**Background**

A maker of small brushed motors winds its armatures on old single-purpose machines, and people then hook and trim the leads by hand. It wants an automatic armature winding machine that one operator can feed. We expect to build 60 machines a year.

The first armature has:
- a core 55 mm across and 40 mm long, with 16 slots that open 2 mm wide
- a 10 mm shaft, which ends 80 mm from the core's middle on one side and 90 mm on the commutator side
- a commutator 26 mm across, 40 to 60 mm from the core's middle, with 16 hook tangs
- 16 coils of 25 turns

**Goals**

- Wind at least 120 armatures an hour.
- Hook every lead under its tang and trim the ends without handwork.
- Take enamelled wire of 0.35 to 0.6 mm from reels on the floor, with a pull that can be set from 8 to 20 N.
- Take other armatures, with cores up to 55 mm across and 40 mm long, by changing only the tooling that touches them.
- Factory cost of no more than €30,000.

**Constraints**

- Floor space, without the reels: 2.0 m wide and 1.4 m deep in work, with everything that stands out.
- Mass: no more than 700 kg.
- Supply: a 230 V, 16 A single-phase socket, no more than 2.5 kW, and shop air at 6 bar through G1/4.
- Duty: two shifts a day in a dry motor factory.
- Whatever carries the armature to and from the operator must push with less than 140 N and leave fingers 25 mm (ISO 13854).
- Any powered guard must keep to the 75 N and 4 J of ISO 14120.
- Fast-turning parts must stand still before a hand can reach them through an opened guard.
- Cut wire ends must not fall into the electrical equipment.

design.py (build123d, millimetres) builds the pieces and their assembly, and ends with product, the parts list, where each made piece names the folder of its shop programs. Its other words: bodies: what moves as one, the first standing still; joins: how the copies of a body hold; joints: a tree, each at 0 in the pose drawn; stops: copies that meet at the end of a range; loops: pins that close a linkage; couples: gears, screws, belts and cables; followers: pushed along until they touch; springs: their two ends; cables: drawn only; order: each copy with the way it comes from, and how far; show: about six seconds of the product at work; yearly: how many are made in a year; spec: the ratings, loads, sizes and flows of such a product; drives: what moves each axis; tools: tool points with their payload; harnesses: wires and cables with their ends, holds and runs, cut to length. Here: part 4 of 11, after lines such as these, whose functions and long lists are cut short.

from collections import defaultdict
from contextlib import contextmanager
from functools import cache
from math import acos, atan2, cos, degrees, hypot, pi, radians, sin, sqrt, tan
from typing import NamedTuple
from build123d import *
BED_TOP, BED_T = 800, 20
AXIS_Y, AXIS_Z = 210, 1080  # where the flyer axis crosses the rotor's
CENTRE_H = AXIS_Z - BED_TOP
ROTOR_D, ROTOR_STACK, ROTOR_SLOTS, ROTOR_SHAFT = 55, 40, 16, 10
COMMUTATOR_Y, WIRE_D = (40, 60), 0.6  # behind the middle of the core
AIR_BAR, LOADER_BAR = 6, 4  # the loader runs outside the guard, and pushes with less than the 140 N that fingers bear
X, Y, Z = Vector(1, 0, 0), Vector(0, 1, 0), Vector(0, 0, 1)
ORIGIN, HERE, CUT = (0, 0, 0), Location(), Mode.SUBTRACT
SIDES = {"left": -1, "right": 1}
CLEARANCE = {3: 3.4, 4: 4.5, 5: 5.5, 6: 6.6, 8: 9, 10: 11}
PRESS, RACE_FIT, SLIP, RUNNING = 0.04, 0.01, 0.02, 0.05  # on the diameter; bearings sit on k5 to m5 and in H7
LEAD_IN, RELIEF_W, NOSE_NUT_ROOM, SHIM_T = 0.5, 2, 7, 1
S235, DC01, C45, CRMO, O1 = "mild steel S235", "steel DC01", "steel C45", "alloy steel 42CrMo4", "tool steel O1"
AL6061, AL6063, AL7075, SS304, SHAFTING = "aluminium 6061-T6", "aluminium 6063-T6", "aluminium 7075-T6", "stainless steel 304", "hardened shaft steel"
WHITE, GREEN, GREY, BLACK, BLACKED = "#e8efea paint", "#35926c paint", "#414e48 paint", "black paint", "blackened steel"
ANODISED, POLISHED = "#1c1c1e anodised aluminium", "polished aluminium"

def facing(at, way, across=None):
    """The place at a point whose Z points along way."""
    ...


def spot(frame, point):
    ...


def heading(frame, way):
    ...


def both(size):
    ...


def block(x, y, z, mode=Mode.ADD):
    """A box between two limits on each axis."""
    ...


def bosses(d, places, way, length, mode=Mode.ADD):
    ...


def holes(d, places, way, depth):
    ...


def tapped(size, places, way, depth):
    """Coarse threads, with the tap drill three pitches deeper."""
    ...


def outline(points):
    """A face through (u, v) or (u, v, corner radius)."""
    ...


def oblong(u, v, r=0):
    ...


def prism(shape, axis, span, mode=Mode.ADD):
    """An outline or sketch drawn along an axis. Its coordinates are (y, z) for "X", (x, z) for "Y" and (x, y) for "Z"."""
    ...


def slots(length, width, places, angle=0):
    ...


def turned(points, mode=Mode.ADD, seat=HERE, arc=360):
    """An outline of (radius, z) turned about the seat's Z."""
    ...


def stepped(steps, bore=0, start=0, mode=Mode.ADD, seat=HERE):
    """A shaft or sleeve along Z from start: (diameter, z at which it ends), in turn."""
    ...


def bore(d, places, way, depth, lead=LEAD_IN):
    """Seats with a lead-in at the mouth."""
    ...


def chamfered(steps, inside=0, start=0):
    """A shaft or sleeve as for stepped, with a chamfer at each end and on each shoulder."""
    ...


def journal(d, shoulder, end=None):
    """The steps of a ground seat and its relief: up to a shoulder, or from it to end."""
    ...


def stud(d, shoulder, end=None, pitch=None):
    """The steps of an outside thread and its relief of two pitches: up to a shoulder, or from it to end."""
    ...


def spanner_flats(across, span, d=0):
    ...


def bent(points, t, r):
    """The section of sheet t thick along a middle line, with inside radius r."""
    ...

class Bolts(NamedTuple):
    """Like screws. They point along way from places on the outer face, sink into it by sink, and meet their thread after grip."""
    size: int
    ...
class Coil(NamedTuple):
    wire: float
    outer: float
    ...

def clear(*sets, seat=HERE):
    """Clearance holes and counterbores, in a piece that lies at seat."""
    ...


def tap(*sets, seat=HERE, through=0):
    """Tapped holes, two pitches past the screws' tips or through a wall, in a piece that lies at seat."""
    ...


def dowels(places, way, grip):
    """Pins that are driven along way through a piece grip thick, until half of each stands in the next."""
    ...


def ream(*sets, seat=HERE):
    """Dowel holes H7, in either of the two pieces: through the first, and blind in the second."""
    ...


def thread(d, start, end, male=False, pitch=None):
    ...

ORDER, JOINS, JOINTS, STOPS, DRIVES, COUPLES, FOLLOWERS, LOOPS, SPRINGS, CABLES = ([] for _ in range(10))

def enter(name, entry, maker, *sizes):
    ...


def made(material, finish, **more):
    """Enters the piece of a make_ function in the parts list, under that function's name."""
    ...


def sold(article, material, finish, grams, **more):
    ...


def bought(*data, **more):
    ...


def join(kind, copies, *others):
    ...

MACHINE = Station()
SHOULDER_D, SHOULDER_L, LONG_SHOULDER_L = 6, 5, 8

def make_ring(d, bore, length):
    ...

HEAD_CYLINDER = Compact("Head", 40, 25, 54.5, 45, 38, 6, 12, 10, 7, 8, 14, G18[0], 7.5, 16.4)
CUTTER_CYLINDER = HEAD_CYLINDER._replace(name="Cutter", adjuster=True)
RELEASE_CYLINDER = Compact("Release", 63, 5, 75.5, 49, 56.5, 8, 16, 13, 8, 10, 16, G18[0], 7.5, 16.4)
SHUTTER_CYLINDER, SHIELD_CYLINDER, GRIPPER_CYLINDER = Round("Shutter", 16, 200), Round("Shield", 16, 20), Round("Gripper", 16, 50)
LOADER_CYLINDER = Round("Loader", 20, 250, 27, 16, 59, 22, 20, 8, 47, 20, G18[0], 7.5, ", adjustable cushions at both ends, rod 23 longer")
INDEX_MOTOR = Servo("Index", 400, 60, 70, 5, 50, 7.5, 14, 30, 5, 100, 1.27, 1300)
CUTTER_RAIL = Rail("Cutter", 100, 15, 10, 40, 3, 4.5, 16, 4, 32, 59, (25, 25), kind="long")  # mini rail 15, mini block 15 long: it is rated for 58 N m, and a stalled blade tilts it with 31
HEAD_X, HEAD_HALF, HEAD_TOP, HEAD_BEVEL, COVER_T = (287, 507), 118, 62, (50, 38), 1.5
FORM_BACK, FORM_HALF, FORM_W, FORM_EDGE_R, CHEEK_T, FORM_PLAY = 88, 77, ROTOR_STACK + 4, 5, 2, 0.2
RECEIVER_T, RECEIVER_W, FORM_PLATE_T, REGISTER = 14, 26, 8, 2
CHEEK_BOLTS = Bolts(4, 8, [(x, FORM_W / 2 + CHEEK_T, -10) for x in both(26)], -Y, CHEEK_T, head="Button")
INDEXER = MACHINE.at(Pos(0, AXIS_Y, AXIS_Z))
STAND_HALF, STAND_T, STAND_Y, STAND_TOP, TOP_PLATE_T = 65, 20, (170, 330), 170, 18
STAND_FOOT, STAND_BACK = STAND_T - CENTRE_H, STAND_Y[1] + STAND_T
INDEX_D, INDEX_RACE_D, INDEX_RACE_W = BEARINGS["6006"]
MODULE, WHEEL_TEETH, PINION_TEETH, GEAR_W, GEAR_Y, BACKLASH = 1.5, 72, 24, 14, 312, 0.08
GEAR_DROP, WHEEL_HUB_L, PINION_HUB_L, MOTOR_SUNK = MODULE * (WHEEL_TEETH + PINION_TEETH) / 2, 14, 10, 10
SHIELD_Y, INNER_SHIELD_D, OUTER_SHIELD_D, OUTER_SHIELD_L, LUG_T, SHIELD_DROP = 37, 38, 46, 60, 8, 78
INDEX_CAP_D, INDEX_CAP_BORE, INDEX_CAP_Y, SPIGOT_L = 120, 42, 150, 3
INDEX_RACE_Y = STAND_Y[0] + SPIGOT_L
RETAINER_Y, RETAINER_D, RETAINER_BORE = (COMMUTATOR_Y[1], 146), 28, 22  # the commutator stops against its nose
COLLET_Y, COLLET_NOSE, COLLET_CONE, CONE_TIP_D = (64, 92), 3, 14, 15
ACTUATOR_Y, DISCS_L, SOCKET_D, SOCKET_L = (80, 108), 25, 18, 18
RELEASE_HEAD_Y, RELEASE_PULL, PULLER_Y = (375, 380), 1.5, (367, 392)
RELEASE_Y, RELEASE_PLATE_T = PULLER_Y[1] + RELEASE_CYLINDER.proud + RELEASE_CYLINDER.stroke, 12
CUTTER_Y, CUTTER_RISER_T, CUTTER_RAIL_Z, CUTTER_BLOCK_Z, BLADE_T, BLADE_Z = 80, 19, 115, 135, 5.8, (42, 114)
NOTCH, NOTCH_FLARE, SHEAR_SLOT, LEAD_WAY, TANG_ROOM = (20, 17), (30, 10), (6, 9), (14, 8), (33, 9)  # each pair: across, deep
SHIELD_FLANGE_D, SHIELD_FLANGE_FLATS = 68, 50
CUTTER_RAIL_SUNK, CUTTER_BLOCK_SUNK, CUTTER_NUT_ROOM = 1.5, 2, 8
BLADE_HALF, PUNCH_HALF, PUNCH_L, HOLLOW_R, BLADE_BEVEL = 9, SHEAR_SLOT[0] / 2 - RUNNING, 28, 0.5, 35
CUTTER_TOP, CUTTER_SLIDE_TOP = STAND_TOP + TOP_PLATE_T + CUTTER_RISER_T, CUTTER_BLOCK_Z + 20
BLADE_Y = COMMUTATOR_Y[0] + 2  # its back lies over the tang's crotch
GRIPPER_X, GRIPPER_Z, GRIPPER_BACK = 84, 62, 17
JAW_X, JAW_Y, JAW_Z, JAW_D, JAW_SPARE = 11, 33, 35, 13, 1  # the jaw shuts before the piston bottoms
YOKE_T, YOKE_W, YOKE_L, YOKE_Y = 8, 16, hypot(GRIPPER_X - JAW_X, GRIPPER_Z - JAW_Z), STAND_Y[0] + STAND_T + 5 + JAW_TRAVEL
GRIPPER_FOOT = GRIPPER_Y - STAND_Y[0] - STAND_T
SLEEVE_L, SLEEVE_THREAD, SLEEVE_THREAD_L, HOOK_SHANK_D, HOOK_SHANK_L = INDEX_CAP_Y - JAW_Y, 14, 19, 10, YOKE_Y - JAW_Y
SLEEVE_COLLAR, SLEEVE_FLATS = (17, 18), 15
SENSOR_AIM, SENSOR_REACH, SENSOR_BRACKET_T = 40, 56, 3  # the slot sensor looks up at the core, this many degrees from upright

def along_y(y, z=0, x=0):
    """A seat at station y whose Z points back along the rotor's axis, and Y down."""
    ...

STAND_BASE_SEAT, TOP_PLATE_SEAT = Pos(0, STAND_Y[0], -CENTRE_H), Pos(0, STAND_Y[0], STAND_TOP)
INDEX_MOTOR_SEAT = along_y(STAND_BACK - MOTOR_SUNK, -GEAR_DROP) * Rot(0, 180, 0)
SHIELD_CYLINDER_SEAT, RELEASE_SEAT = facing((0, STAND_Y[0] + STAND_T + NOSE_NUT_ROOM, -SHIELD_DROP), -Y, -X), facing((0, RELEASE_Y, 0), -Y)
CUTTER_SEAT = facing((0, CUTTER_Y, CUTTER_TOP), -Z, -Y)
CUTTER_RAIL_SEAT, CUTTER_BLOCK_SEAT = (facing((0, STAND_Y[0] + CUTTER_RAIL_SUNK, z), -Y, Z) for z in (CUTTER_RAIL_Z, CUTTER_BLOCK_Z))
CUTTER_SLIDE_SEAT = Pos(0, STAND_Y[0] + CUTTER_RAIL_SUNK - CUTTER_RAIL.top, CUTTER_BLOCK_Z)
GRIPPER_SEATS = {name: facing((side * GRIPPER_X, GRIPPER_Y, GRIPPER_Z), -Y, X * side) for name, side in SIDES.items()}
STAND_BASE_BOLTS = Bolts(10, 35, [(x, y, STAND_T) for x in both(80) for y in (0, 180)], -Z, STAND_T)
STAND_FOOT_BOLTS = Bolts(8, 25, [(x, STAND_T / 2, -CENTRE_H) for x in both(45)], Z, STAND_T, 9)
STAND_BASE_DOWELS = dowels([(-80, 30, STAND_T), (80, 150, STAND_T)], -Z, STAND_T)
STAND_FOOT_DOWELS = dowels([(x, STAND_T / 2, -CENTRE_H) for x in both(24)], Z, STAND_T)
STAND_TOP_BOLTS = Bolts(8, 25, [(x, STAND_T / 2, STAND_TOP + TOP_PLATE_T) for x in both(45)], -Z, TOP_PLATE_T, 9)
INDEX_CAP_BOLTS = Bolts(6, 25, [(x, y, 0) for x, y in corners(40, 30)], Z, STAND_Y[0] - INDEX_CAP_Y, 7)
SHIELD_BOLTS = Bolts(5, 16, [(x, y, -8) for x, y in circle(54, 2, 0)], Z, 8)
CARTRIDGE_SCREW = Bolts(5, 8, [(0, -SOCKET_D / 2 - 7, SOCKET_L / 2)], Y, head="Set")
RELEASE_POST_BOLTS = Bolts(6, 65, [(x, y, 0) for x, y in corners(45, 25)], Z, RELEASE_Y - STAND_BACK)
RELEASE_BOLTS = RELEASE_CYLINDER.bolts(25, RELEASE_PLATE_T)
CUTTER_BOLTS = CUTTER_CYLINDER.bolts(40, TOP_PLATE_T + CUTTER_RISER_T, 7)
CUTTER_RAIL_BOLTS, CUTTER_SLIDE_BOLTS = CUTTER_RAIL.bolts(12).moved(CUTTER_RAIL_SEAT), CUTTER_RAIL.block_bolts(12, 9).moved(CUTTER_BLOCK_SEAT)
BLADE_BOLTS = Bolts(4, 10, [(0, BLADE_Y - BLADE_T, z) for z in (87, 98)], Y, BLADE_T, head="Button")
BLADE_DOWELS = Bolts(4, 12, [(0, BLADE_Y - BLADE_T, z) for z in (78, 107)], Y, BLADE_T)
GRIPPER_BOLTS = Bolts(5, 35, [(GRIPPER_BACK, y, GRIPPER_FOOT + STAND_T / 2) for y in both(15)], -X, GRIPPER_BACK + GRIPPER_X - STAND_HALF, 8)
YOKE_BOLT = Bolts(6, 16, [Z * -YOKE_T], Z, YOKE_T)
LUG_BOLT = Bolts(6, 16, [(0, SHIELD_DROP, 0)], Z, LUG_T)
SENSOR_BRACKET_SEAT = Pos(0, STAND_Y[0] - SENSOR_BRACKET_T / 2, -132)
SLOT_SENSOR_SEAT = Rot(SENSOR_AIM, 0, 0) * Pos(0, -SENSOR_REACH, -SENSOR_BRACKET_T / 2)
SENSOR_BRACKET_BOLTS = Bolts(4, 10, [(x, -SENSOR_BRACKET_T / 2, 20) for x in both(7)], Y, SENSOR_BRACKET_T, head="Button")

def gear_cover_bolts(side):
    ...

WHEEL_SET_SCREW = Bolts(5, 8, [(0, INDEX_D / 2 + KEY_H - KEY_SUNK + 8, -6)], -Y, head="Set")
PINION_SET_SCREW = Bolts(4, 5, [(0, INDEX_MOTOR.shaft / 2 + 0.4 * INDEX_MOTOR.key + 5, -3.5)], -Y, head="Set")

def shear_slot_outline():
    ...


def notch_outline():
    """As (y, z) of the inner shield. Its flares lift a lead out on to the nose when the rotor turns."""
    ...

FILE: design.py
@made(CRMO, BLACKED)
def make_inner_shield():
    nose = SHIELD_Y - INDEX_CAP_Y
    with BuildPart() as shield:
        chamfered([*journal(INNER_SHIELD_D - RUNNING, -SHIELD_BOLTS.grip), (SHIELD_FLANGE_D, 0), (INDEX_CAP_BORE - SLIP, SPIGOT_L)], RETAINER_D + 1, nose)
        holes(37, [-Z], Z, SPIGOT_L + 1)  # clear of the spindle's collar
        holes(TANG_ROOM[0], [Z * nose], Z, TANG_ROOM[1])
        prism(notch_outline(), "X", both(INNER_SHIELD_D), CUT)  # the notches let guide and wire in to two opposite tangs
        prism(shear_slot_outline(), "Y", both(INNER_SHIELD_D), CUT)  # the blade's die; turned over, it has a fresh one
        for side in both(1):
            block(both(SHIELD_FLANGE_D), (side * SHIELD_FLANGE_FLATS / 2, side * SHIELD_FLANGE_D), (-SHIELD_BOLTS.grip, 0), CUT)  # clear of the grippers' sleeves
        clear(SHIELD_BOLTS)
    return shield.part


@made(CRMO, BLACKED)
def make_outer_shield():
    inside, outside, seat = INNER_SHIELD_D / 2, OUTER_SHIELD_D / 2, OUTER_SHIELD_L - LUG_T
    fit = outside - 1 + PRESS / 2
    with BuildPart() as shield:
        turned([(inside, 0), (inside + 1, 0), (outside, 14), (outside, seat), (fit, seat), (fit, OUTER_SHIELD_L - 1), (fit - 0.3, OUTER_SHIELD_L),
                (inside + LEAD_IN, OUTER_SHIELD_L), (inside, OUTER_SHIELD_L - LEAD_IN)])
        block(both(LEAD_WAY[0] / 2), (-OUTER_SHIELD_D, 0), (0, LEAD_WAY[1]), CUT)  # on top, for the blade and a lead to either jaw
    return shield.part


@made(S235, BLACKED)
def make_shield_lug():
    with BuildPart() as lug:
        bosses(54, [ORIGIN], Z, LUG_T)
        prism([(-20, 0), (20, 0), (9, SHIELD_DROP + 10, 8), (-9, SHIELD_DROP + 10, 8)], "Z", (0, LUG_T))
        fillet(lug.edges().filter_by(Axis.Z).filter_by_position(Axis.Y, 10, 29), 10)
        bore(OUTER_SHIELD_D - 2, [ORIGIN], Z, LUG_T)
        clear(LUG_BOLT)
    return lug.part


SHIELD_LINK_END = SHIELD_CYLINDER_SEAT.position.Y - SHIELD_CYLINDER.proud - SHIELD_CYLINDER.stroke - 5


@made(C45, BLACKED)
def make_shield_link():
    length = SHIELD_LINK_END - SHIELD_Y - OUTER_SHIELD_L
    with BuildPart() as link:
        chamfered([(12, length)])
        spanner_flats(10, (length / 2 - 6, length / 2 + 6))
        tapped(6, [ORIGIN], Z, 11)
        tapped(6, [Z * length], -Z, SHIELD_CYLINDER.thread_l)
    return link.part


@made(AL6061, GREY)
def make_cutter_riser():
    with BuildPart() as riser:
        block(both(33), both(36), (0, CUTTER_RISER_T))
        holes(20, [ORIGIN], Z, CUTTER_RISER_T)
        clear(CUTTER_BOLTS)
    return riser.part


SLIDE_LINK_AT = Vector(0, CUTTER_Y, CUTTER_SLIDE_TOP) - CUTTER_SLIDE_SEAT.position
CUTTER_LINK_L = CUTTER_TOP - CUTTER_CYLINDER.proud - CUTTER_SLIDE_TOP


@made(C45, BLACKED, threads=[thread(8, SLIDE_LINK_AT, SLIDE_LINK_AT - Z * 15)])
def make_cutter_slide():
    nose, chin = BLADE_Y - CUTTER_SLIDE_SEAT.position.Y, BLADE_Z[0] + PUNCH_L - CUTTER_BLOCK_Z
    with BuildPart() as slide:
        prism([(0, 20), (nose + 25, 20, 10), (nose, -15), (nose, chin), (nose + 20, chin), (nose + 55, -20, 12), (0, -20)], "X", both(9))
        block(both(22), (-CUTTER_SLIDE_BOLTS.grip, CUTTER_BLOCK_SUNK), both(20))
        block(both((CUTTER_RAIL.block_w + SLIP) / 2), (0, CUTTER_BLOCK_SUNK), both(20), CUT)  # locates it on the block
        tapped(8, [SLIDE_LINK_AT], -Z, 15)
        clear(CUTTER_SLIDE_BOLTS, seat=CUTTER_SLIDE_SEAT)
        tap(BLADE_BOLTS, seat=CUTTER_SLIDE_SEAT)
        ream(BLADE_DOWELS, seat=CUTTER_SLIDE_SEAT)
    return slide.part


@made(C45, BLACKED, threads=[thread(8, Z * CUTTER_NUT_ROOM, Z * -12, True)])
def make_cutter_link():
    """It is tightened in the piston rod on the bench. Its flats then turn both into the slide, where a nut locks it."""
    with BuildPart() as link:
        chamfered([*stud(8, CUTTER_NUT_ROOM), (14, CUTTER_LINK_L), *stud(8, CUTTER_LINK_L, CUTTER_LINK_L + 12)], start=-12)
        spanner_flats(12, (12, 24))
    return link.part


def punch_flank(stock=0):
    """As (x, z), from an edge up to the blade's shank."""
    return [(PUNCH_HALF + stock, -stock), (PUNCH_HALF + stock, PUNCH_L - stock, 3), (BLADE_HALF, PUNCH_L + 4 - stock)]


def punch_hollow():
    """Where its two bevels meet."""
    return 0, PUNCH_HALF / tan(radians(BLADE_BEVEL)), HOLLOW_R


@made(O1, "ground steel")
def make_cutter_blade(stock=0):
    """Its punch goes down between the jaws into the inner shield's slot. Either edge of its hollow end shears a lead there, 6 from the tang's crotch."""
    half = [*punch_flank(stock), (BLADE_HALF, BLADE_Z[1] - BLADE_Z[0], 2)]
    with BuildPart() as blade:
        prism(half + [(-x, z, *r) for x, z, *r in half[::-1]] + ([] if stock else [punch_hollow()]), "Y", (-BLADE_T, 0))
        clear(BLADE_BOLTS, seat=Pos(0, BLADE_Y, BLADE_Z[0]))
        ream(BLADE_DOWELS, seat=Pos(0, BLADE_Y, BLADE_Z[0]))
    return blade.part


@made(C45, BLACKED, threads=[thread(GRIPPER_CYLINDER.nose, Z * NOSE_NUT_ROOM, Z * GRIPPER_CYLINDER.nose_l, pitch=1.5)])
def make_gripper_block():
    """Its ear takes the cylinder, and the yoke runs between ear and foot."""
    ear, foot, seat = GRIPPER_CYLINDER.nose_l, GRIPPER_FOOT, STAND_HALF - GRIPPER_X
    with BuildPart() as holder:
        prism([(-15, NOSE_NUT_ROOM), (GRIPPER_BACK, NOSE_NUT_ROOM), (GRIPPER_BACK, foot + STAND_T), (seat, foot + STAND_T), (seat, foot), (10, foot, 8.5), (10, ear, 8.5), (-15, ear)], "Y", both(22))
        holes(GRIPPER_CYLINDER.nose, [ORIGIN], Z, 2 * ear)  # M16 x 1.5
        clear(GRIPPER_BOLTS)
    return holder.part


@made(C45, BLACKED)
def make_gripper_yoke():
    """It reaches in from the piston rod to the hook."""
    with BuildPart() as yoke:
        prism(slots(YOKE_L + YOKE_W, YOKE_W, [(YOKE_L / 2, 0)]), "Z", (-YOKE_T, 0))
        holes(GRIPPER_CYLINDER.rod, [X * YOKE_L], -Z, YOKE_T)  # M6
        clear(YOKE_BOLT)
    return yoke.part


@made(CRMO, BLACKED, threads=[thread(SLEEVE_THREAD, ORIGIN, Z * -SLEEVE_THREAD_L, True, 1)])
def make_gripper_sleeve():
    with BuildPart() as sleeve:
        chamfered([*stud(SLEEVE_THREAD, 0, pitch=1), SLEEVE_COLLAR, (JAW_D, SLEEVE_L, 0.3)], HOOK_SHANK_D, -SLEEVE_THREAD_L)
        spanner_flats(SLEEVE_FLATS, (0, SLEEVE_COLLAR[1]))
    return sleeve.part


@made(CRMO, "ground steel")
def make_gripper_hook():
    """It reaches out over the core. The turning tang lays the wire on its shank, and its head draws the wire against the sleeve's end."""
    with BuildPart() as hook:
        chamfered([*journal(HOOK_SHANK_D - RUNNING, HOOK_SHANK_L), (JAW_D, HOOK_SHANK_L + 2)])
        turned([(r, HOOK_SHANK_L + z) for r, z in ((0, 1), (JAW_D / 2, 1), (JAW_D / 2, 2), (2, 6), (0, 6))])
        spanner_flats(8, (16, 26))
        tap(YOKE_BOLT)
    return hook.part


@made(DC01, BLACKED, threads=[thread(12, SLOT_SENSOR_SEAT.position, spot(SLOT_SENSOR_SEAT, Z * SENSOR_BRACKET_T), pitch=1)])
def make_sensor_bracket():
    end = spot(SLOT_SENSOR_SEAT, (0, -14, SENSOR_BRACKET_T / 2))
    with BuildPart() as bracket:
        prism(bent([(0, 28), (0, 0), (end.Y, end.Z)], SENSOR_BRACKET_T, SENSOR_BRACKET_T), "X", both(14))
        stepped([(12, SENSOR_BRACKET_T)], mode=CUT, seat=SLOT_SENSOR_SEAT)  # sensor M12 x 1
        clear(SENSOR_BRACKET_BOLTS)
    return bracket.part


def fit_index_spindle():
    stand, index, collet = INDEXER, INDEXER.on("index"), INDEXER.on("collet")
    base = stand.put("Indexer base", STAND_BASE_SEAT)
    join("press", MACHINE.put("Indexer grommet", Pos(*CABLE_HOLES["indexer"], BED_TOP + STAND_T)), base)
    stand.dowel(STAND_FOOT_DOWELS.moved(Pos(0, STAND_Y[0], 0)), base, stand.put("Indexer front", Pos(0, STAND_Y[0], 0)))
    stand.bolt(STAND_FOOT_BOLTS.moved(Pos(0, STAND_Y[0], 0)))
    shield_pair = stand.locked_cylinder(SHIELD_CYLINDER, SHIELD_CYLINDER_SEAT, "shield", SHIELD_CYLINDER.stroke, Y)
    stand.flow_valves(SHIELD_CYLINDER, SHIELD_CYLINDER_SEAT, "shield", X + Y)
    stand.bearing("6006", along_y(INDEX_RACE_Y), "index", way=-Y)
    index.put("Index spindle", along_y(INDEX_CAP_Y), way=-Y, travel=200)
    wheel_seat = index.at(along_y(GEAR_Y))
    wheel_seat.put("Key", Pos(0, INDEX_D / 2, 0), way=Y, travel=20)
    wheel = wheel_seat.put("Index wheel", travel=70)
    wheel_seat.bolt(WHEEL_SET_SCREW)
    stand.dowel(STAND_FOOT_DOWELS.moved(Pos(0, STAND_Y[1], 0)), base, stand.put("Indexer rear", Pos(0, STAND_Y[1], 0), way=Y))
    stand.bolt(STAND_FOOT_BOLTS.moved(Pos(0, STAND_Y[1], 0)))
    stand.bearing("6006", along_y(STAND_BACK - INDEX_RACE_W), "index", way=Y)
    index.put("Lock nut", along_y(STAND_BACK), way=Y)
    motor = stand.at(INDEX_MOTOR_SEAT)
    with motor.aside("index drive", -Z):
        motor_pair = motor.unit(["Index motor", "Index motor shaft"], moving="index motor")
        pinion_seat = motor.on("index motor").at(Pos(0, 0, STAND_BACK - MOTOR_SUNK - GEAR_Y - GEAR_W))
        pinion = pinion_seat.put("Index pinion")
        pinion_seat.bolt(PINION_SET_SCREW)
    motor.bolt(INDEX_MOTOR.bolts)
    with index.aside("collet cartridge", -Y, travel=250):
        index.put("Collet retainer", along_y(RETAINER_Y[0]))
        jaws = index.put("Collet", along_y(COLLET_Y[0]), way=Y, travel=90)
        actuator = collet.put("Collet actuator", along_y(ACTUATOR_Y[0]), way=Y, travel=90)
        rod = collet.put("Release rod", along_y(ACTUATOR_Y[1]), way=Y)
        discs = index.put("Disc spring stack", along_y(ACTUATOR_Y[1]), way=Y, travel=280)  # the rod guides them
        index.put("Cartridge cap", along_y(RETAINER_Y[1]), way=Y, travel=280)
    index.bolt(CARTRIDGE_SCREW.moved(along_y(INDEX_CAP_Y)))
    release = stand.at(RELEASE_SEAT)
    with stand.aside("collet release", travel=80):
        release.put("Release plate")
        release_pair = release.cylinder(RELEASE_CYLINDER, HERE, "release", RELEASE_CYLINDER.stroke, way=-Z)
        release.bolt(RELEASE_BOLTS)
        release.flow_valves(RELEASE_CYLINDER, HERE, "release", X)
        release.reed_switches(RELEASE_CYLINDER, HERE, release_pair[0], X, [RELEASE_CYLINDER.length / 2])
        puller = stand.on("release").put("Release puller", along_y(PULLER_Y[0]), way=-Y)
    for x, y, _ in RELEASE_POST_BOLTS.places:
        release.put("Release post", Pos(x, y, RELEASE_PLATE_T), way=Vector(x, 0, 0).normalized())
    release.bolt(RELEASE_POST_BOLTS)
    stand.joint("index", "hinge", Y * STAND_Y[0], Y)
    stand.joint("index motor", "hinge", (0, STAND_BACK, -GEAR_DROP), Y)
    COUPLES.append({"follows": "index motor", "drive": "index", "ratio": -WHEEL_TEETH / PINION_TEETH, "between": [pinion, wheel]})
    INDEX_MOTOR.drive("index", motor_pair, WHEEL_TEETH / PINION_TEETH)
    stand.air_axis("release", RELEASE_CYLINDER, release_pair, Y * RELEASE_Y, Y, 50)
    stand.air_axis("shield", SHIELD_CYLINDER, shield_pair, Y * SHIELD_Y, Y, 200)
    index.joint("collet", "slide", Y * ACTUATOR_Y[1], Y, (0, RELEASE_PULL))
    STOPS.append({"joint": "collet", "at": 0, "between": [actuator, jaws]})
    FOLLOWERS.append({"joint": "collet", "between": [rod, puller], "toward": -1})
    SPRINGS.append({"copy": discs, "from": ["collet", stand.point(Y * ACTUATOR_Y[1])], "to": ["index", stand.point(Y * (ACTUATOR_Y[1] + DISCS_L))]})


def fit_shields():
    nose, shield = INDEXER.at(along_y(INDEX_CAP_Y)), INDEXER.on("shield")
    nose.put("Index cap", way=-Z, travel=120)
    nose.bolt(INDEX_CAP_BOLTS)
    nose.put("Inner shield", way=-Z, travel=100)
    nose.bolt(SHIELD_BOLTS)
    shield.put("Thin nut M6", along_y(SHIELD_LINK_END, -SHIELD_DROP), way=-Y)
    shield.put("Shield link", along_y(SHIELD_Y + OUTER_SHIELD_L, -SHIELD_DROP), way=-Y)
    lug_seat = along_y(SHIELD_Y + OUTER_SHIELD_L - LUG_T)
    with shield.aside("outer shield", -Y, travel=70):
        sleeve = shield.put("Outer shield", along_y(SHIELD_Y))
        join("press", shield.put("Shield lug", lug_seat, way=Y), sleeve)
    shield.bolt(LUG_BOLT.moved(lug_seat))


def fit_slot_sensor():
    """The indexer turns a new rotor until the beam falls into a slot."""
    bracket = INDEXER.at(SENSOR_BRACKET_SEAT)
    with bracket.aside("slot sensor", -Y, travel=20):
        bracket.put("Sensor bracket")
        bracket.at(SLOT_SENSOR_SEAT).put("Slot sensor", way=-Z, travel=30)
    bracket.bolt(SENSOR_BRACKET_BOLTS)


def fit_cutter():
    stand, cutter = INDEXER, INDEXER.on("cutter")
    stand.put("Cutter rail", CUTTER_RAIL_SEAT)
    stand.bolt(CUTTER_RAIL_BOLTS)
    cutter.put("Cutter rail block", CUTTER_BLOCK_SEAT)
    with cutter.aside("cutter slide", -Y, travel=130):
        slide = cutter.put("Cutter slide", CUTTER_SLIDE_SEAT)
        cutter.dowel(BLADE_DOWELS, slide)
        cutter.put("Cutter blade", Pos(0, BLADE_Y, BLADE_Z[0]), way=-Y)
        cutter.bolt(BLADE_BOLTS)
    cutter.bolt(CUTTER_SLIDE_BOLTS)
    with stand.aside("cutter drive"):
        pair = stand.cylinder(CUTTER_CYLINDER, CUTTER_SEAT, "cutter")
        for piece in ("Cutter link", "Thin nut M8"):
            cutter.put(piece, Pos(0, CUTTER_Y, CUTTER_SLIDE_TOP), way=-Z)
        stand.put("Cutter riser", CUTTER_SEAT, way=-Z, travel=80)
        stand.put("Indexer top", TOP_PLATE_SEAT, way=-Z)
        stand.bolt(CUTTER_BOLTS.moved(CUTTER_SEAT))
        stand.flow_valves(CUTTER_CYLINDER, CUTTER_SEAT, "cutter", Y)
        for z in both(9):
            join("clamp", stand.at(CUTTER_SEAT * facing((0, 0.3 - CUTTER_CYLINDER.square / 2, z - CUTTER_CYLINDER.length / 2), -Y, Z)).put("Cylinder sensor"), pair[0])
    for y in STAND_Y:
        stand.bolt(STAND_TOP_BOLTS.moved(Pos(0, y, 0)))
    stand.air_axis("cutter", CUTTER_CYLINDER, pair, CUTTER_SLIDE_SEAT.position, -Z, 200)


def gripper_cylinder_seat(name):
    """With the ports upward."""
    return GRIPPER_SEATS[name] * Rot(0, 0, 90 - 90 * SIDES[name])


def fit_gripper(name):
    side, body = SIDES[name], f"{name} gripper"
    holder, moving, reach = INDEXER.at(GRIPPER_SEATS[name]), INDEXER.on(body), Vector(side * (GRIPPER_X - JAW_X), 0, GRIPPER_Z - JAW_Z)
    holder.put("Gripper block", way=X)
    holder.bolt(GRIPPER_BOLTS)
    pair = INDEXER.locked_cylinder(GRIPPER_CYLINDER, gripper_cylinder_seat(name), body, JAW_SPARE, Y)
    INDEXER.flow_valves(GRIPPER_CYLINDER, gripper_cylinder_seat(name), body, -X if side < 0 else X + Y * 3)
    yoke_seat = facing((side * JAW_X, YOKE_Y, JAW_Z), -Y, reach)
    moving.put("Thin nut M6", along_y(YOKE_Y + YOKE_T, GRIPPER_Z, side * GRIPPER_X), way=-Y, travel=20, then=[Z * 60])
    moving.put("Gripper yoke", yoke_seat, way=-Y, travel=20, then=[Z * 70, X * side * 100])
    sleeve = INDEXER.put("Gripper sleeve", facing((side * JAW_X, INDEX_CAP_Y, JAW_Z), -Y), way=-Y, travel=140)
    hook = moving.put("Gripper hook", yoke_seat, way=-Y, travel=YOKE_Y)
    moving.bolt(YOKE_BOLT.moved(yoke_seat), then=[Z * 80, X * side * 100])
    holder.air_axis(body, GRIPPER_CYLINDER, pair, ORIGIN, Z, 300, spare=JAW_SPARE)
    STOPS.append({"joint": body, "at": 0, "between": [hook, sleeve]})


def fit_indexer():
    with INDEXER.aside("indexer", Y, travel=500):
        fit_index_spindle()
        fit_slot_sensor()
        fit_shields()
        fit_cutter()
        for name in SIDES:
            fit_gripper(name)
    INDEXER.dowel(STAND_BASE_DOWELS.moved(STAND_BASE_SEAT), "Indexer base-1", "Bed plate-1")
    INDEXER.bolt(STAND_BASE_BOLTS.moved(STAND_BASE_SEAT))
    for out, station in ((X, 21), (-X, 45)):
        INDEXER.reed_switches(SHIELD_CYLINDER, SHIELD_CYLINDER_SEAT, "Shield cylinder-1", out, [station])
    for number, name in enumerate(SIDES, 1):
        INDEXER.reed_switches(GRIPPER_CYLINDER, gripper_cylinder_seat(name), f"Gripper cylinder-{number}", -Y, [GRIPPER_CYLINDER.stroke + 25])
    for side in both(1):
        INDEXER.put("Gear cover", Pos(side * (STAND_HALF + COVER_T / 2), STAND_Y[0], 0), way=Y, travel=350)
        INDEXER.bolt(gear_cover_bolts(side))


# ---------------------------------------------------------------- Loader
# Its origin lies on the bed's front edge; stations hold with the loader out.
LOADER = MACHINE.at(Pos(0, 0, BED_TOP))
BEAM_Y, BEAM_HALF, BEAM_T = (-443, 150), 33, 22

# The buffers keep the sled 27 or more from all else, where ISO 13854 asks 25 for a finger; the cylinder's cushions slow it to a creep over the last 15 before them.
END_PLATE_T, END_PLATE_TOP, BUFFER_L, BUFFER_Z = 16, 115, 35, 73
SLED_Y = (BEAM_Y[0] + END_PLATE_T + BUFFER_L, -300)
NOSE_NUT_SEAT = (36, 5)
SADDLE_Y, SADDLE_T, SADDLE_TOP, SADDLE_ARCH = (91, 141), 16, 82, (40, 60)
SLED_Z = (30, 123)
REAR_PLATE_Y = SLED_Y[1] + LOADER_CYLINDER.stroke + BUFFER_L
GUIDE_D, GUIDE_X, GUIDE_Z, GUIDE_SUNK, BUSH_D, BUSH_L, PUSH_Z = 16, 17, 95, 3, 20, 25, 46
RISER_Y, RISER_HALF, RISER_TOP, RISER_FACE_T = (-400, -340), 26, 240, 20
REACH_Z, REACH_HALF = (190, 225), 20
NEST_Y, NEST_HALF, NEST_L = AXIS_Y - LOADER_CYLINDER.stroke, 15, ROTOR_STACK - 4
SHAFT_Y, TAIL_Y, TAIL_T, PUSHER_D = (-80, 90), -235, 20, 14
TENON_W, TENON_H = 10, 2.5  # tenons line up nest and tail block
LEVER_D, LEVER_L, LEVER_SUNK, LEVER_LEAN = 16, 116, 22, 28
LEVER_SEAT = Pos(0, RISER_Y[0] + 19, 133) * Rot(LEVER_LEAN, 0, 0)
LOADER_CYLINDER_SEAT = facing((0, REAR_PLATE_Y + END_PLATE_T, PUSH_Z), -Y, Z)
BEAM_BOLTS = Bolts(8, 30, [(x, y, BEAM_T) for x in both(22) for y in (45, 125)], -Z, BEAM_T, 9)
BEAM_DOWELS = dowels([(-22, 65, BEAM_T), (22, 108, BEAM_T)], -Z, BEAM_T)
SADDLE_BOLTS = Bolts(5, 25, [(x, 0, 0) for x in both(26)], Z, BEAM_T, 7)
LIFT_BRACKET_BOLTS = Bolts(5, 16, [(x, 0, 5) for x in both(18)], -Z, 5)
END_PLATE_BOLTS = Bolts(6, 25, [(x, END_PLATE_T / 2, -BEAM_T) for x in both(23)], Z, BEAM_T, 7)
END_PLATE_SEATS = (Pos(0, BEAM_Y[0], BEAM_T), Pos(0, REAR_PLATE_Y + END_PLATE_T, BEAM_T) * Rot(0, 0, 180))
LOADER_SENSOR_AT = Vector(-20, 0, 26)  # sunk in the front plate, where it sees the sled come out
GUIDE_BOLTS = Bolts(6, 16, [(x, 0, GUIDE_Z - BEAM_T) for x in both(GUIDE_X)], Y, END_PLATE_T - GUIDE_SUNK, 7)
REACH_BOLTS = Bolts(8, 110, [(0, RISER_Y[0] + y, REACH_Z[1]) for y in (32, 50)], -Z, REACH_Z[1] - SLED_Z[1], 9)
RISER_DOWELS = dowels([(x, RISER_Y[0] + 41, SLED_Z[1] + 14) for x in both(16)], -Z, 14)  # blind in both
REACH_DOWEL = dowels([(13, RISER_Y[0] + 41, REACH_Z[1])], -Z, REACH_Z[1] - REACH_Z[0])
NEST_BOLTS = Bolts(5, 35, [(0, NEST_Y + y, REACH_Z[0]) for y in both(9)], Z, REACH_Z[1] - REACH_Z[0] - TENON_H, 7)
TAIL_BOLTS = Bolts(6, 25, [(x, TAIL_Y - 18, REACH_Z[1] + 15) for x in both(12)], -Z, 15)
TAIL_SCREW = Bolts(8, 30, [(0, TAIL_Y, CENTRE_H)], Y, TAIL_T - REGISTER)
PUSHER_SEAT = along_y(TAIL_Y + TAIL_T, CENTRE_H)
SLED_SEAT, RISER_SEAT, REACH_SEAT = Pos(0, SLED_Y[0], SLED_Z[0]), Pos(0, RISER_Y[0], SLED_Z[1]), Pos(0, RISER_Y[0] + RISER_FACE_T, REACH_Z[0])
NEST_SEAT, TAIL_SEAT = Pos(0, NEST_Y, REACH_Z[1]), Pos(0, TAIL_Y, REACH_Z[1])


def tenon(span):
    """Along y, under z = 0."""
    block(both((TENON_W - RUNNING) / 2), span, (-TENON_H, 0))


def tenon_groove(span, top):
    """Its round ends lie beyond the span."""
    prism(slots(span[1] - span[0] + TENON_W, TENON_W, [(0, sum(span) / 2)], 90), "Z", (top - TENON_H - 0.5, top), CUT)


@made(C45, "ground steel")
def make_loader_beam():
    with BuildPart() as beam:
        block(both(BEAM_HALF), BEAM_Y, (0, BEAM_T))
        clear(BEAM_BOLTS, *[END_PLATE_BOLTS.moved(seat) for seat in END_PLATE_SEATS], *[SADDLE_BOLTS.moved(Pos(0, y, 0)) for y in SADDLE_Y])
        ream(BEAM_DOWELS)
    return beam.part


@made(AL6061, ANODISED)
def make_beam_saddle():
    """Astride the cylinder. The front one stands behind the shutters' notches, and backs the feet of their frames; the rear one carries the lead guides' lift."""
    with BuildPart() as saddle:
        block(both(BEAM_HALF), both(SADDLE_T / 2), (BEAM_T, SADDLE_TOP))
        prism(oblong(both(SADDLE_ARCH[0] / 2), (0, SADDLE_ARCH[1]), 8), "Y", both(SADDLE_T), CUT)
        tap(SADDLE_BOLTS, LIFT_BRACKET_BOLTS.moved(Pos(0, 0, SADDLE_TOP)))
    return saddle.part


def loader_end_plate():
    high = END_PLATE_TOP - BEAM_T
    prism([(-BEAM_HALF, 0), (BEAM_HALF, 0), (BEAM_HALF, high, 8), (-BEAM_HALF, high, 8)], "Y", (0, END_PLATE_T))
    holes(GUIDE_D, GUIDE_BOLTS.below(GUIDE_BOLTS.grip), Y, GUIDE_SUNK)
    holes(6, [Z * (BUFFER_Z - BEAM_T)], Y, END_PLATE_T)
    clear(GUIDE_BOLTS)
    tap(END_PLATE_BOLTS)


@made(S235, BLACKED, threads=[thread(8, LOADER_SENSOR_AT, LOADER_SENSOR_AT + Y * END_PLATE_T, pitch=1)])
def make_loader_front_plate():
    with BuildPart() as plate:
        loader_end_plate()
        holes(8, [LOADER_SENSOR_AT], Y, END_PLATE_T)  # M8 x 1
    return plate.part


@made(S235, BLACKED)
def make_loader_rear_plate():
    with BuildPart() as plate:
        loader_end_plate()
        holes(LOADER_CYLINDER.nose + 0.5, [Z * (PUSH_Z - BEAM_T)], Y, END_PLATE_T)  # ISO 6432 nose
        holes(NOSE_NUT_SEAT[0], [(0, END_PLATE_T, PUSH_Z - BEAM_T)], -Y, NOSE_NUT_SEAT[1])
    return plate.part


GUIDE_Y = (BEAM_Y[0] + GUIDE_BOLTS.grip, REAR_PLATE_Y + GUIDE_SUNK)


@made(SHAFTING, "chrome")
def make_loader_rod():
    length = GUIDE_Y[1] - GUIDE_Y[0]
    with BuildPart() as rod:
        chamfered([(GUIDE_D, length)])
        tapped(6, [ORIGIN], Z, 16)
        tapped(6, [Z * length], -Z, 16)
    return rod.part


enter("Loader bush", sold("sintered bronze bush 16 x 20 x 25", "sintered bronze", "bronze", 19), make_ring, BUSH_D + PRESS, GUIDE_D + RUNNING, BUSH_L)


@bought("polyurethane stop buffer 16 x 35, stud M6", "steel and PU", "black rubber", 12, threads=[thread(6, ORIGIN, Z * -10, True)])
def make_stop_buffer():
    with BuildPart() as buffer:
        stepped([(6, 0), (16, BUFFER_L)], start=-10)
    return buffer.part


@made(AL6061, ANODISED)
def make_loader_sled():
    length = SLED_Y[1] - SLED_Y[0]
    with BuildPart() as sled:
        block(both(BEAM_HALF - 1), (0, length), (0, SLED_Z[1] - SLED_Z[0]))
        for y, way in ((0, Y), (length, -Y)):
            bore(BUSH_D, [(x, y, GUIDE_Z - SLED_Z[0]) for x in both(GUIDE_X)], way, length / 2)
        ream(RISER_DOWELS, seat=SLED_SEAT)
        tapped(LOADER_CYLINDER.rod, [(0, length, PUSH_Z - SLED_Z[0])], -Y, LOADER_CYLINDER.thread_l)
        tap(REACH_BOLTS, seat=SLED_SEAT)
    return sled.part


@made(C45, "ground steel")
def make_loader_riser():
    deep, top, ledge = RISER_Y[1] - RISER_Y[0], RISER_TOP - SLED_Z[1], REACH_Z[0] - SHIM_T - SLED_Z[1]
    with BuildPart() as riser:
        prism([(0, 0), (deep, 0), (deep, ledge), (RISER_FACE_T, ledge), (RISER_FACE_T, top), (0, top)], "X", both(RISER_HALF))
        stepped([(LEVER_D - 0.2, 0), (LEVER_D, LEVER_SUNK), (26, LEVER_L)], start=-1, mode=CUT, seat=RISER_SEAT.inverse() * LEVER_SEAT)  # the spot face
        clear(REACH_BOLTS, seat=RISER_SEAT)
        ream(REACH_DOWEL, dowels(RISER_DOWELS.below(2 * RISER_DOWELS.grip), Z, RISER_DOWELS.grip), seat=RISER_SEAT)
    return riser.part


@made(C45, "chrome")
def make_loader_lever():
    with BuildPart() as lever:
        chamfered([(LEVER_D + PRESS, LEVER_L, 1), *stud(10, LEVER_L, LEVER_L + 14)])
    return lever.part


@bought("ball knob 38, M10", "bakelite", "black plastic", 35, threads=[thread(10, ORIGIN, Z * 17)])
def make_ball_knob():
    with BuildPart() as knob:
        with Locations(Z * 17):
            Sphere(19)
        block(both(19), both(19), (-2, 0), CUT)
        holes(10, [ORIGIN], Z, 17)
    return knob.part


@made(C45, "steel")
def make_loader_arm():
    with BuildPart() as arm:
        block(both(REACH_HALF), (0, NEST_Y + NEST_L / 2 - REACH_SEAT.position.Y), (0, REACH_Z[1] - REACH_Z[0]))
        tenon_groove([y - REACH_SEAT.position.Y for y in (TAIL_Y - 32, NEST_Y + NEST_L / 2)], REACH_Z[1] - REACH_Z[0])
        ream(REACH_DOWEL, seat=REACH_SEAT)
        clear(REACH_BOLTS, NEST_BOLTS, seat=REACH_SEAT)
        tap(TAIL_BOLTS, seat=REACH_SEAT)
    return arm.part


@made(SS304, "stainless steel")
def make_arm_shim():
    with BuildPart() as shim:
        block(both(REACH_HALF), (0, RISER_Y[1] - RISER_Y[0] - RISER_FACE_T), (-SHIM_T, 0))
        clear(REACH_BOLTS, REACH_DOWEL._replace(grip=REACH_BOLTS.grip, sink=0), seat=REACH_SEAT)
    return shim.part


NEST_FLANK, NEST_LEAD_IN = 360 / ROTOR_SLOTS, 30  # the lead-in runs under a core that the collet holds
NEST_ROOT = CENTRE_H - ROTOR_D / 2 / cos(radians(NEST_FLANK)) - REACH_Z[1]
MAGNET_D, MAGNET_H, MAGNET_GAP = 20, 7, 0.3
MAGNET_Z = CENTRE_H - ROTOR_D / 2 - MAGNET_GAP - MAGNET_H - REACH_Z[1]
enter("Nest magnet", sold("flat pot magnet NdFeB 20 x 7, 140 N", "steel and NdFeB", "zinc steel", 16), make_ring, MAGNET_D, 0, MAGNET_H)


@made(O1, BLACKED)
def make_rotor_nest(stock=0):
    """Its ground V bears on two of the core's teeth. The magnet holds the tooth between them, and so draws the rotor out of the open collet."""
    top = NEST_ROOT + stock + NEST_HALF * tan(radians(NEST_FLANK))
    with BuildPart() as nest:
        prism([(-NEST_HALF, 0), (NEST_HALF, 0), (NEST_HALF, top), (0, NEST_ROOT + stock), (-NEST_HALF, top)], "Y", both(NEST_L / 2))
        holes(6, [(0, -NEST_L / 2, NEST_ROOT - 1)], Y, NEST_L)  # relief for grinding
        prism([(NEST_L / 2, NEST_ROOT), *[(y, NEST_ROOT + NEST_L / 2 * tan(radians(NEST_LEAD_IN))) for y in (NEST_L / 2, 0)]], "X", both(NEST_HALF), CUT)
        holes(MAGNET_D + 0.2, [Z * MAGNET_Z], Z, ROTOR_D)
        tenon(both(NEST_L / 2))
        tap(NEST_BOLTS, seat=NEST_SEAT)
    return nest.part


@made(S235, BLACKED)
def make_tail_block():
    centre = CENTRE_H - REACH_Z[1]
    with BuildPart() as tail:
        prism([(-30, 0), (TAIL_T, 0), (TAIL_T, centre + 18), (0, centre + 18), (0, TAIL_BOLTS.grip), (-30, TAIL_BOLTS.grip)], "X", both(19))
        fillet(tail.edges().filter_by(Axis.Y).group_by(Axis.Z)[-1], 4)
        tenon((-30, TAIL_T))
        holes(PUSHER_D, [(0, TAIL_T, centre)], -Y, REGISTER)
        clear(TAIL_BOLTS, TAIL_SCREW, seat=TAIL_SEAT)
    return tail.part


@made(C45, BLACKED)
def make_rotor_pusher():
    """Its length sets the core between the forms."""
    with BuildPart() as pusher:
        chamfered([(PUSHER_D - RUNNING, NEST_Y + SHAFT_Y[0] - TAIL_Y - TAIL_T)], start=-REGISTER)
        tap(TAIL_SCREW, seat=PUSHER_SEAT)
    return pusher.part


ROTOR = "armature 55 x 40, 16 slots, with hook commutator"
TANG = [(12, 0), (13.4, 0), (16.2, 2.8), (15.5, 3.5)]  # it leans away from the core


@bought(ROTOR, "electrical steel M400-50A", "#d9b56a paint", 470, prop=True)
def make_rotor_core():
    with BuildPart() as core:
        stepped([(ROTOR_D, ROTOR_STACK / 2)], ROTOR_SHAFT, -ROTOR_STACK / 2)
        with BuildSketch() as gaps:
            with PolarLocations(0, ROTOR_SLOTS, 180 / ROTOR_SLOTS):
                add(outline([(13, -1), (24, -3.2), (25.5, -1), (ROTOR_D, -1), (ROTOR_D, 1), (25.5, 1), (24, 3.2), (13, 1)]))
        prism(gaps.sketch, "Z", both(ROTOR_STACK / 2), CUT)
    return core.part


@bought(ROTOR, "copper", "#8a3018 paint", 110, prop=True)
def make_rotor_coils():
    end = ROTOR_STACK / 2
    with BuildPart() as coils:
        for side in both(1):
            turned([(8, side * end), (17, side * end), (17, side * (end + 8), 4), (8, side * (end + 8), 4)])
        with BuildSketch() as bars:
            with PolarLocations(0, ROTOR_SLOTS, 180 / ROTOR_SLOTS):
                add(outline([(13, -1), (23, -3), (23, 3), (13, 1)]))
        prism(bars.sketch, "Z", both(end + 3))
    return coils.part


@bought(ROTOR, "copper", "copper", 45, prop=True)
def make_rotor_commutator():
    front, back = COMMUTATOR_Y
    with BuildPart() as commutator:
        stepped([(26, back)], ROTOR_SHAFT, front)
        with BuildPart(mode=Mode.PRIVATE) as tang:
            prism([(r, front + z) for r, z in TANG], "Y", both(0.8))
        with PolarLocations(0, ROTOR_SLOTS):
            add(tang.part)
    return commutator.part


@bought(ROTOR, C45, "ground steel", 105, prop=True)
def make_rotor_shaft():
    with BuildPart() as shaft:
        stepped([(ROTOR_SHAFT, SHAFT_Y[1])], start=SHAFT_Y[0])
        chamfer(shaft.edges().filter_by(GeomType.CIRCLE), 0.8)
    return shaft.part


def fit_loader():
    base, sled = LOADER, LOADER.on("loader")
    with base.aside("loader", travel=10, then=[Y * -400]):
        beam = base.put("Loader beam")
        front, rear = (base.at(seat) for seat in END_PLATE_SEATS)
        buffer_seat = facing((0, END_PLATE_T, BUFFER_Z - BEAM_T), Y)
        rear.put("Loader rear plate")
        rear.bolt(END_PLATE_BOLTS)
        pair = base.cylinder(LOADER_CYLINDER, LOADER_CYLINDER_SEAT, "loader", LOADER_CYLINDER.stroke, way=Y, travel=300)
        base.at(LOADER_CYLINDER_SEAT).put("Nose nut M22", Pos(0, 0, END_PLATE_T - NOSE_NUT_SEAT[1]), travel=300)
        sled.put("Thin nut M8", along_y(SLED_Y[1], PUSH_Z), way=-Y)
        rear_buffer = rear.put("Stop buffer", buffer_seat, way=Y)
        base.put("Loader rod", *[along_y(GUIDE_Y[0], GUIDE_Z, x) for x in both(GUIDE_X)], way=-Y)
        rear.bolt(GUIDE_BOLTS)
        with sled.aside("sled", -Y, travel=150):
            body = sled.put("Loader sled", SLED_SEAT)
            for y, way in zip(SLED_Y, (-Y, Y)):
                join("press", sled.put("Loader bush", *[facing((x, y, GUIDE_Z), -way) for x in both(GUIDE_X)], way=way), body)
        with front.aside("loader end", -Y):
            front.put("Loader front plate")
            front_buffer = front.put("Stop buffer", buffer_seat, way=Y)
            front.put("Loader sensor", facing(LOADER_SENSOR_AT, Y), way=-Y)
        front.bolt(END_PLATE_BOLTS)
        front.bolt(GUIDE_BOLTS)
        base.flow_valves(LOADER_CYLINDER, LOADER_CYLINDER_SEAT, "loader", Y * 6 - Z)
        base.reed_switches(LOADER_CYLINDER, LOADER_CYLINDER_SEAT, pair[0], X, [LOADER_CYLINDER.stroke + 30])
        for y in SADDLE_Y:
            base.put("Beam saddle", Pos(0, y, 0))
            base.bolt(SADDLE_BOLTS.moved(Pos(0, y, 0)))
        sled.dowel(RISER_DOWELS, body)
        riser = sled.put("Loader riser", RISER_SEAT)
        join("press", sled.at(LEVER_SEAT).put("Loader lever"), riser)
        sled.at(LEVER_SEAT).put("Ball knob", Pos(0, 0, LEVER_L))
        sled.put("Arm shim", REACH_SEAT)
        sled.dowel(REACH_DOWEL, riser, sled.put("Loader arm", REACH_SEAT))
        sled.bolt(REACH_BOLTS)
        join("glue", sled.put("Rotor nest", NEST_SEAT), sled.put("Nest magnet", NEST_SEAT * Pos(0, 0, MAGNET_Z)))
        sled.bolt(NEST_BOLTS)
        sled.put("Tail block", TAIL_SEAT)
        sled.bolt(TAIL_BOLTS)
        sled.put("Rotor pusher", PUSHER_SEAT, way=Y, travel=5, then=[Z * 60])
        sled.bolt(TAIL_SCREW)
    base.dowel(BEAM_DOWELS, beam, "Bed plate-1")
    base.bolt(BEAM_BOLTS)
    base.air_axis("loader", LOADER_CYLINDER, pair, (0, SLED_Y[1], GUIDE_Z), Y, 300, LOADER_BAR)
    STOPS.extend([{"joint": "loader", "at": 0, "between": [body, front_buffer]}, {"joint": "loader", "at": LOADER_CYLINDER.stroke, "between": [body, rear_buffer]}])


def lay_rotor():
    LOADER.on("rotor").unit(["Rotor core", "Rotor coils", "Rotor commutator", "Rotor shaft"], along_y(NEST_Y, CENTRE_H), travel=50, then=[Y * -150])
    LOADER.on("loader").joint("rotor", "turn-slide", (0, NEST_Y, CENTRE_H), Y, range={"slide": [0, LOADER_CYLINDER.stroke], "turn": [0, 360]}, comes_out=True, lifts_off=True)


# ---------------------------------------------------------------- Lead guides and their lift
# X runs outward from the rotor's axis and Y back from the middle of the core; stations hold with the head shut and the guide advanced.
# While the flyers wind, each guide leans back inside the cone that its wire sweeps. To hook a lead, the outer shield draws back, and a wedge rises between
# the two levers and swings the guides' tips into the notches, 0.5 behind the tangs. As the flyer turns on to 65 degrees past the commutator, the wire slides
# down the crest, leaves the tip 1.1 under the tang's end, and is drawn into its crotch. A start lead comes from the jaw above: for it both flyers turn down
# from the top to 70 degrees under the commutator, and go on to 100 as the wedge drops.
LEAD_PIVOT, LEAD_SWING, LEAD_BASE_T, LEAD_BASE_BACK, LEAD_STOP_D = Vector(50, 0, -40), 24, 7, 74, 6
LEAD_LEVER_HALF, LEAD_LEVER_T, LEAD_TAIL_X, LEAD_TAIL_ROOT, LEAD_TAIL_L = 7.5, LONG_SHOULDER_L - 0.2, -4, 10, 16.5
LEAD_GUIDE_T, LEAD_TIP_X, LEAD_APEX, LEAD_CREST, LEAD_CREST_R = 3, 14.4, (14.1, COMMUTATOR_Y[0] + 4), 24, 1.4
LEAD_TOE, LEAD_TOE_ANGLE = 7, 65  # the last of the crest is steeper, since a jaw pulls less toward the core than a slot does
LEAD_FACE_Y = FORM_W / 2 + LEAD_BASE_T
LEAD_Y, LEAD_LEVER_L = LEAD_FACE_Y + LONG_SHOULDER_L / 2, -LEAD_PIVOT.Z - LEAD_GUIDE_T / 2
LEAD_SPRING = Coil(0.6, 5, 14, 25, 19, "closed")  # 1.1 N/mm: 7 N at rest, 11 N advanced
LEAD_SPRING_AT, LEAD_SPRING_ROOM = Vector(52, LEAD_Y, -50), 5.5
LEAD_GUIDE_BOLTS = Bolts(3, 10, [(x, 0, LEAD_LEVER_L + LEAD_GUIDE_T) for x in both(4)], -Z, LEAD_GUIDE_T, head="Button")
WEDGE_T, WEDGE_HALF, WEDGE_CORNER_Z, WEDGE_RAMP = 6, LEAD_PIVOT.X + LEAD_TAIL_X, -51, (6, 10)  # it passes between the flyers' tips with 2 a side, wherever they stand


class Twin(NamedTuple):
    """A twin-rod cylinder. Its front face lies on z = 0, the rods point along +z and stand side by side along y, the ports face +y."""
    name: str
    bore: int
    stroke: int
    wide: float = 42
    thick: float = 17
    dead: float = 53
    rod: int = 6
    span: float = 18
    plate: tuple = (1, 9)
    port: float = 5
    port_deep: float = 4.5
    origin: Location = HERE

    @property
    def length(self):
        return self.dead + self.stroke

    @property
    def ports(self):
        return [(0, self.wide / 2, z) for z in (-15, 12 - self.length)]


LIFT_CYLINDER = Twin("Lift", 10, 60)
LIFT_Z, LIFT_PLATE_HALF, LIFT_BRACKET_T = -107, 9, LIFT_BRACKET_BOLTS.grip
LIFT_Y = LEAD_Y - WEDGE_T / 2 - LIFT_PLATE_HALF
LIFT_SEAT, WEDGE_SEAT = facing((0, LIFT_Y, LIFT_Z), Z, -Y), Pos(0, LEAD_Y, -LIFT_CYLINDER.stroke)
LIFT_BOLTS = Bolts(4, 20, [(-LIFT_CYLINDER.thick / 2, y, -45) for y in both(16)], X, LIFT_CYLINDER.thick, 3)
WEDGE_BOLTS = Bolts(4, 12, [(-LIFT_PLATE_HALF - WEDGE_T, y, sum(LIFT_CYLINDER.plate) / 2) for y in both(15)], X, WEDGE_T, head="Button")
LIFT_BRACKET_SEAT = Pos(0, SADDLE_Y[1], SADDLE_TOP)


def lead_lever_seat(side):
    """At rest, with X outward."""
    return facing((side * LEAD_PIVOT.X, LEAD_Y, LEAD_PIVOT.Z), Z, X * side) * Rot(0, LEAD_SWING, 0)


def lead_base_bolts(side):
    """They go into holes like those of the cheek."""
    return Bolts(4, 12, [(side * (FORM_BACK - HEAD_CYLINDER.stroke + x), LEAD_FACE_Y, z) for z, _, x in CHEEK_BOLTS.places], -Y, LEAD_BASE_T, head="Countersunk")


def lead_base():
    back, spring, stop = LEAD_BASE_BACK, LEAD_SPRING_AT, spot(lead_lever_seat(1), (LEAD_LEVER_HALF + LEAD_STOP_D / 2, 0, 16))
    with BuildPart() as base:
        prism([(45, 34, 5), (62, 34, 5), (back, -10, 8), (back, spring.Z - 6), (52, spring.Z - 6, 5), (43, -45, 6)], "Y", (FORM_W / 2, LEAD_FACE_Y))
        block((back - 8, back), (LEAD_FACE_Y, LEAD_Y + 5), [spring.Z + z for z in both(6)])
        holes(LEAD_SPRING_ROOM, [spring + X * LEAD_SPRING.fitted_length], -X, 8)
        holes(5, [LEAD_PIVOT + Y * LEAD_FACE_Y], -Y, LEAD_BASE_T)
        bosses(LEAD_STOP_D, [(stop.X, LEAD_FACE_Y, stop.Z)], Y, LEAD_STOP_D)  # the lever rests on it
        clear(lead_base_bolts(1))
    return base.part


@made(C45, BLACKED)
def make_right_guide_base():
    return lead_base()


@made(C45, BLACKED)
def make_left_guide_base():
    with BuildPart() as base:
        add(lead_base())
        mirror(about=Plane.YZ, mode=Mode.REPLACE)
    return base.part


@made(CRMO, BLACKED)
def make_guide_lever():
    """Its pivot lies on the origin. Advanced, it stands upright, with its tail flat on the wedge's side."""
    half, own = LEAD_LEVER_HALF, lead_lever_seat(1).inverse()
    with BuildPart() as lever:
        prism([(-half, LEAD_LEVER_L), (half, LEAD_LEVER_L), (half, -LEAD_TAIL_L, 2), (LEAD_TAIL_X, -LEAD_TAIL_L, 3), (LEAD_TAIL_X, -LEAD_TAIL_ROOT, 5), (-half, -3, 7)], "Y", both(LEAD_LEVER_T / 2))
        holes(SHOULDER_D, [Y * -LEAD_LEVER_T], Y, 2 * LEAD_LEVER_T)
        holes(LEAD_SPRING_ROOM, [spot(own, LEAD_SPRING_AT)], heading(own, X), half)
        tap(LEAD_GUIDE_BOLTS)
    return lever.part


@made(O1, "chrome")
def make_lead_guide(rounded=True):
    """Its crest falls at 45 degrees to the toe, and is round and polished for the enamel."""
    (x, y), (near, far), foot = LEAD_APEX, [LEAD_PIVOT.X + x for x in both(LEAD_LEVER_HALF)], LEAD_Y - LEAD_LEVER_T / 2 + 0.4
    knee, top = x + LEAD_TOE / tan(radians(LEAD_TOE_ANGLE)), y + LEAD_TOE + LEAD_CREST
    with BuildPart() as guide:
        prism([(x, y), (knee, y + LEAD_TOE, 8), (knee + LEAD_CREST, top), (far - 6, top, 5), (far, y + 10, 10), (far, foot), (near, foot), (near, y, 5)], "Z", both(LEAD_GUIDE_T / 2))
        if rounded:
            fillet([edge for edge in guide.edges().filter_by(Plane.XY) if edge.center().X < knee + LEAD_CREST and edge.center().Y > y + 1], LEAD_CREST_R)
        block((0, LEAD_TIP_X), (0, 2 * y), both(LEAD_GUIDE_T), CUT)
        holes(CLEARANCE[3], [(LEAD_PIVOT.X + at[0], LEAD_Y, -LEAD_GUIDE_T) for at in LEAD_GUIDE_BOLTS.places], Z, 2 * LEAD_GUIDE_T)
    return guide.part
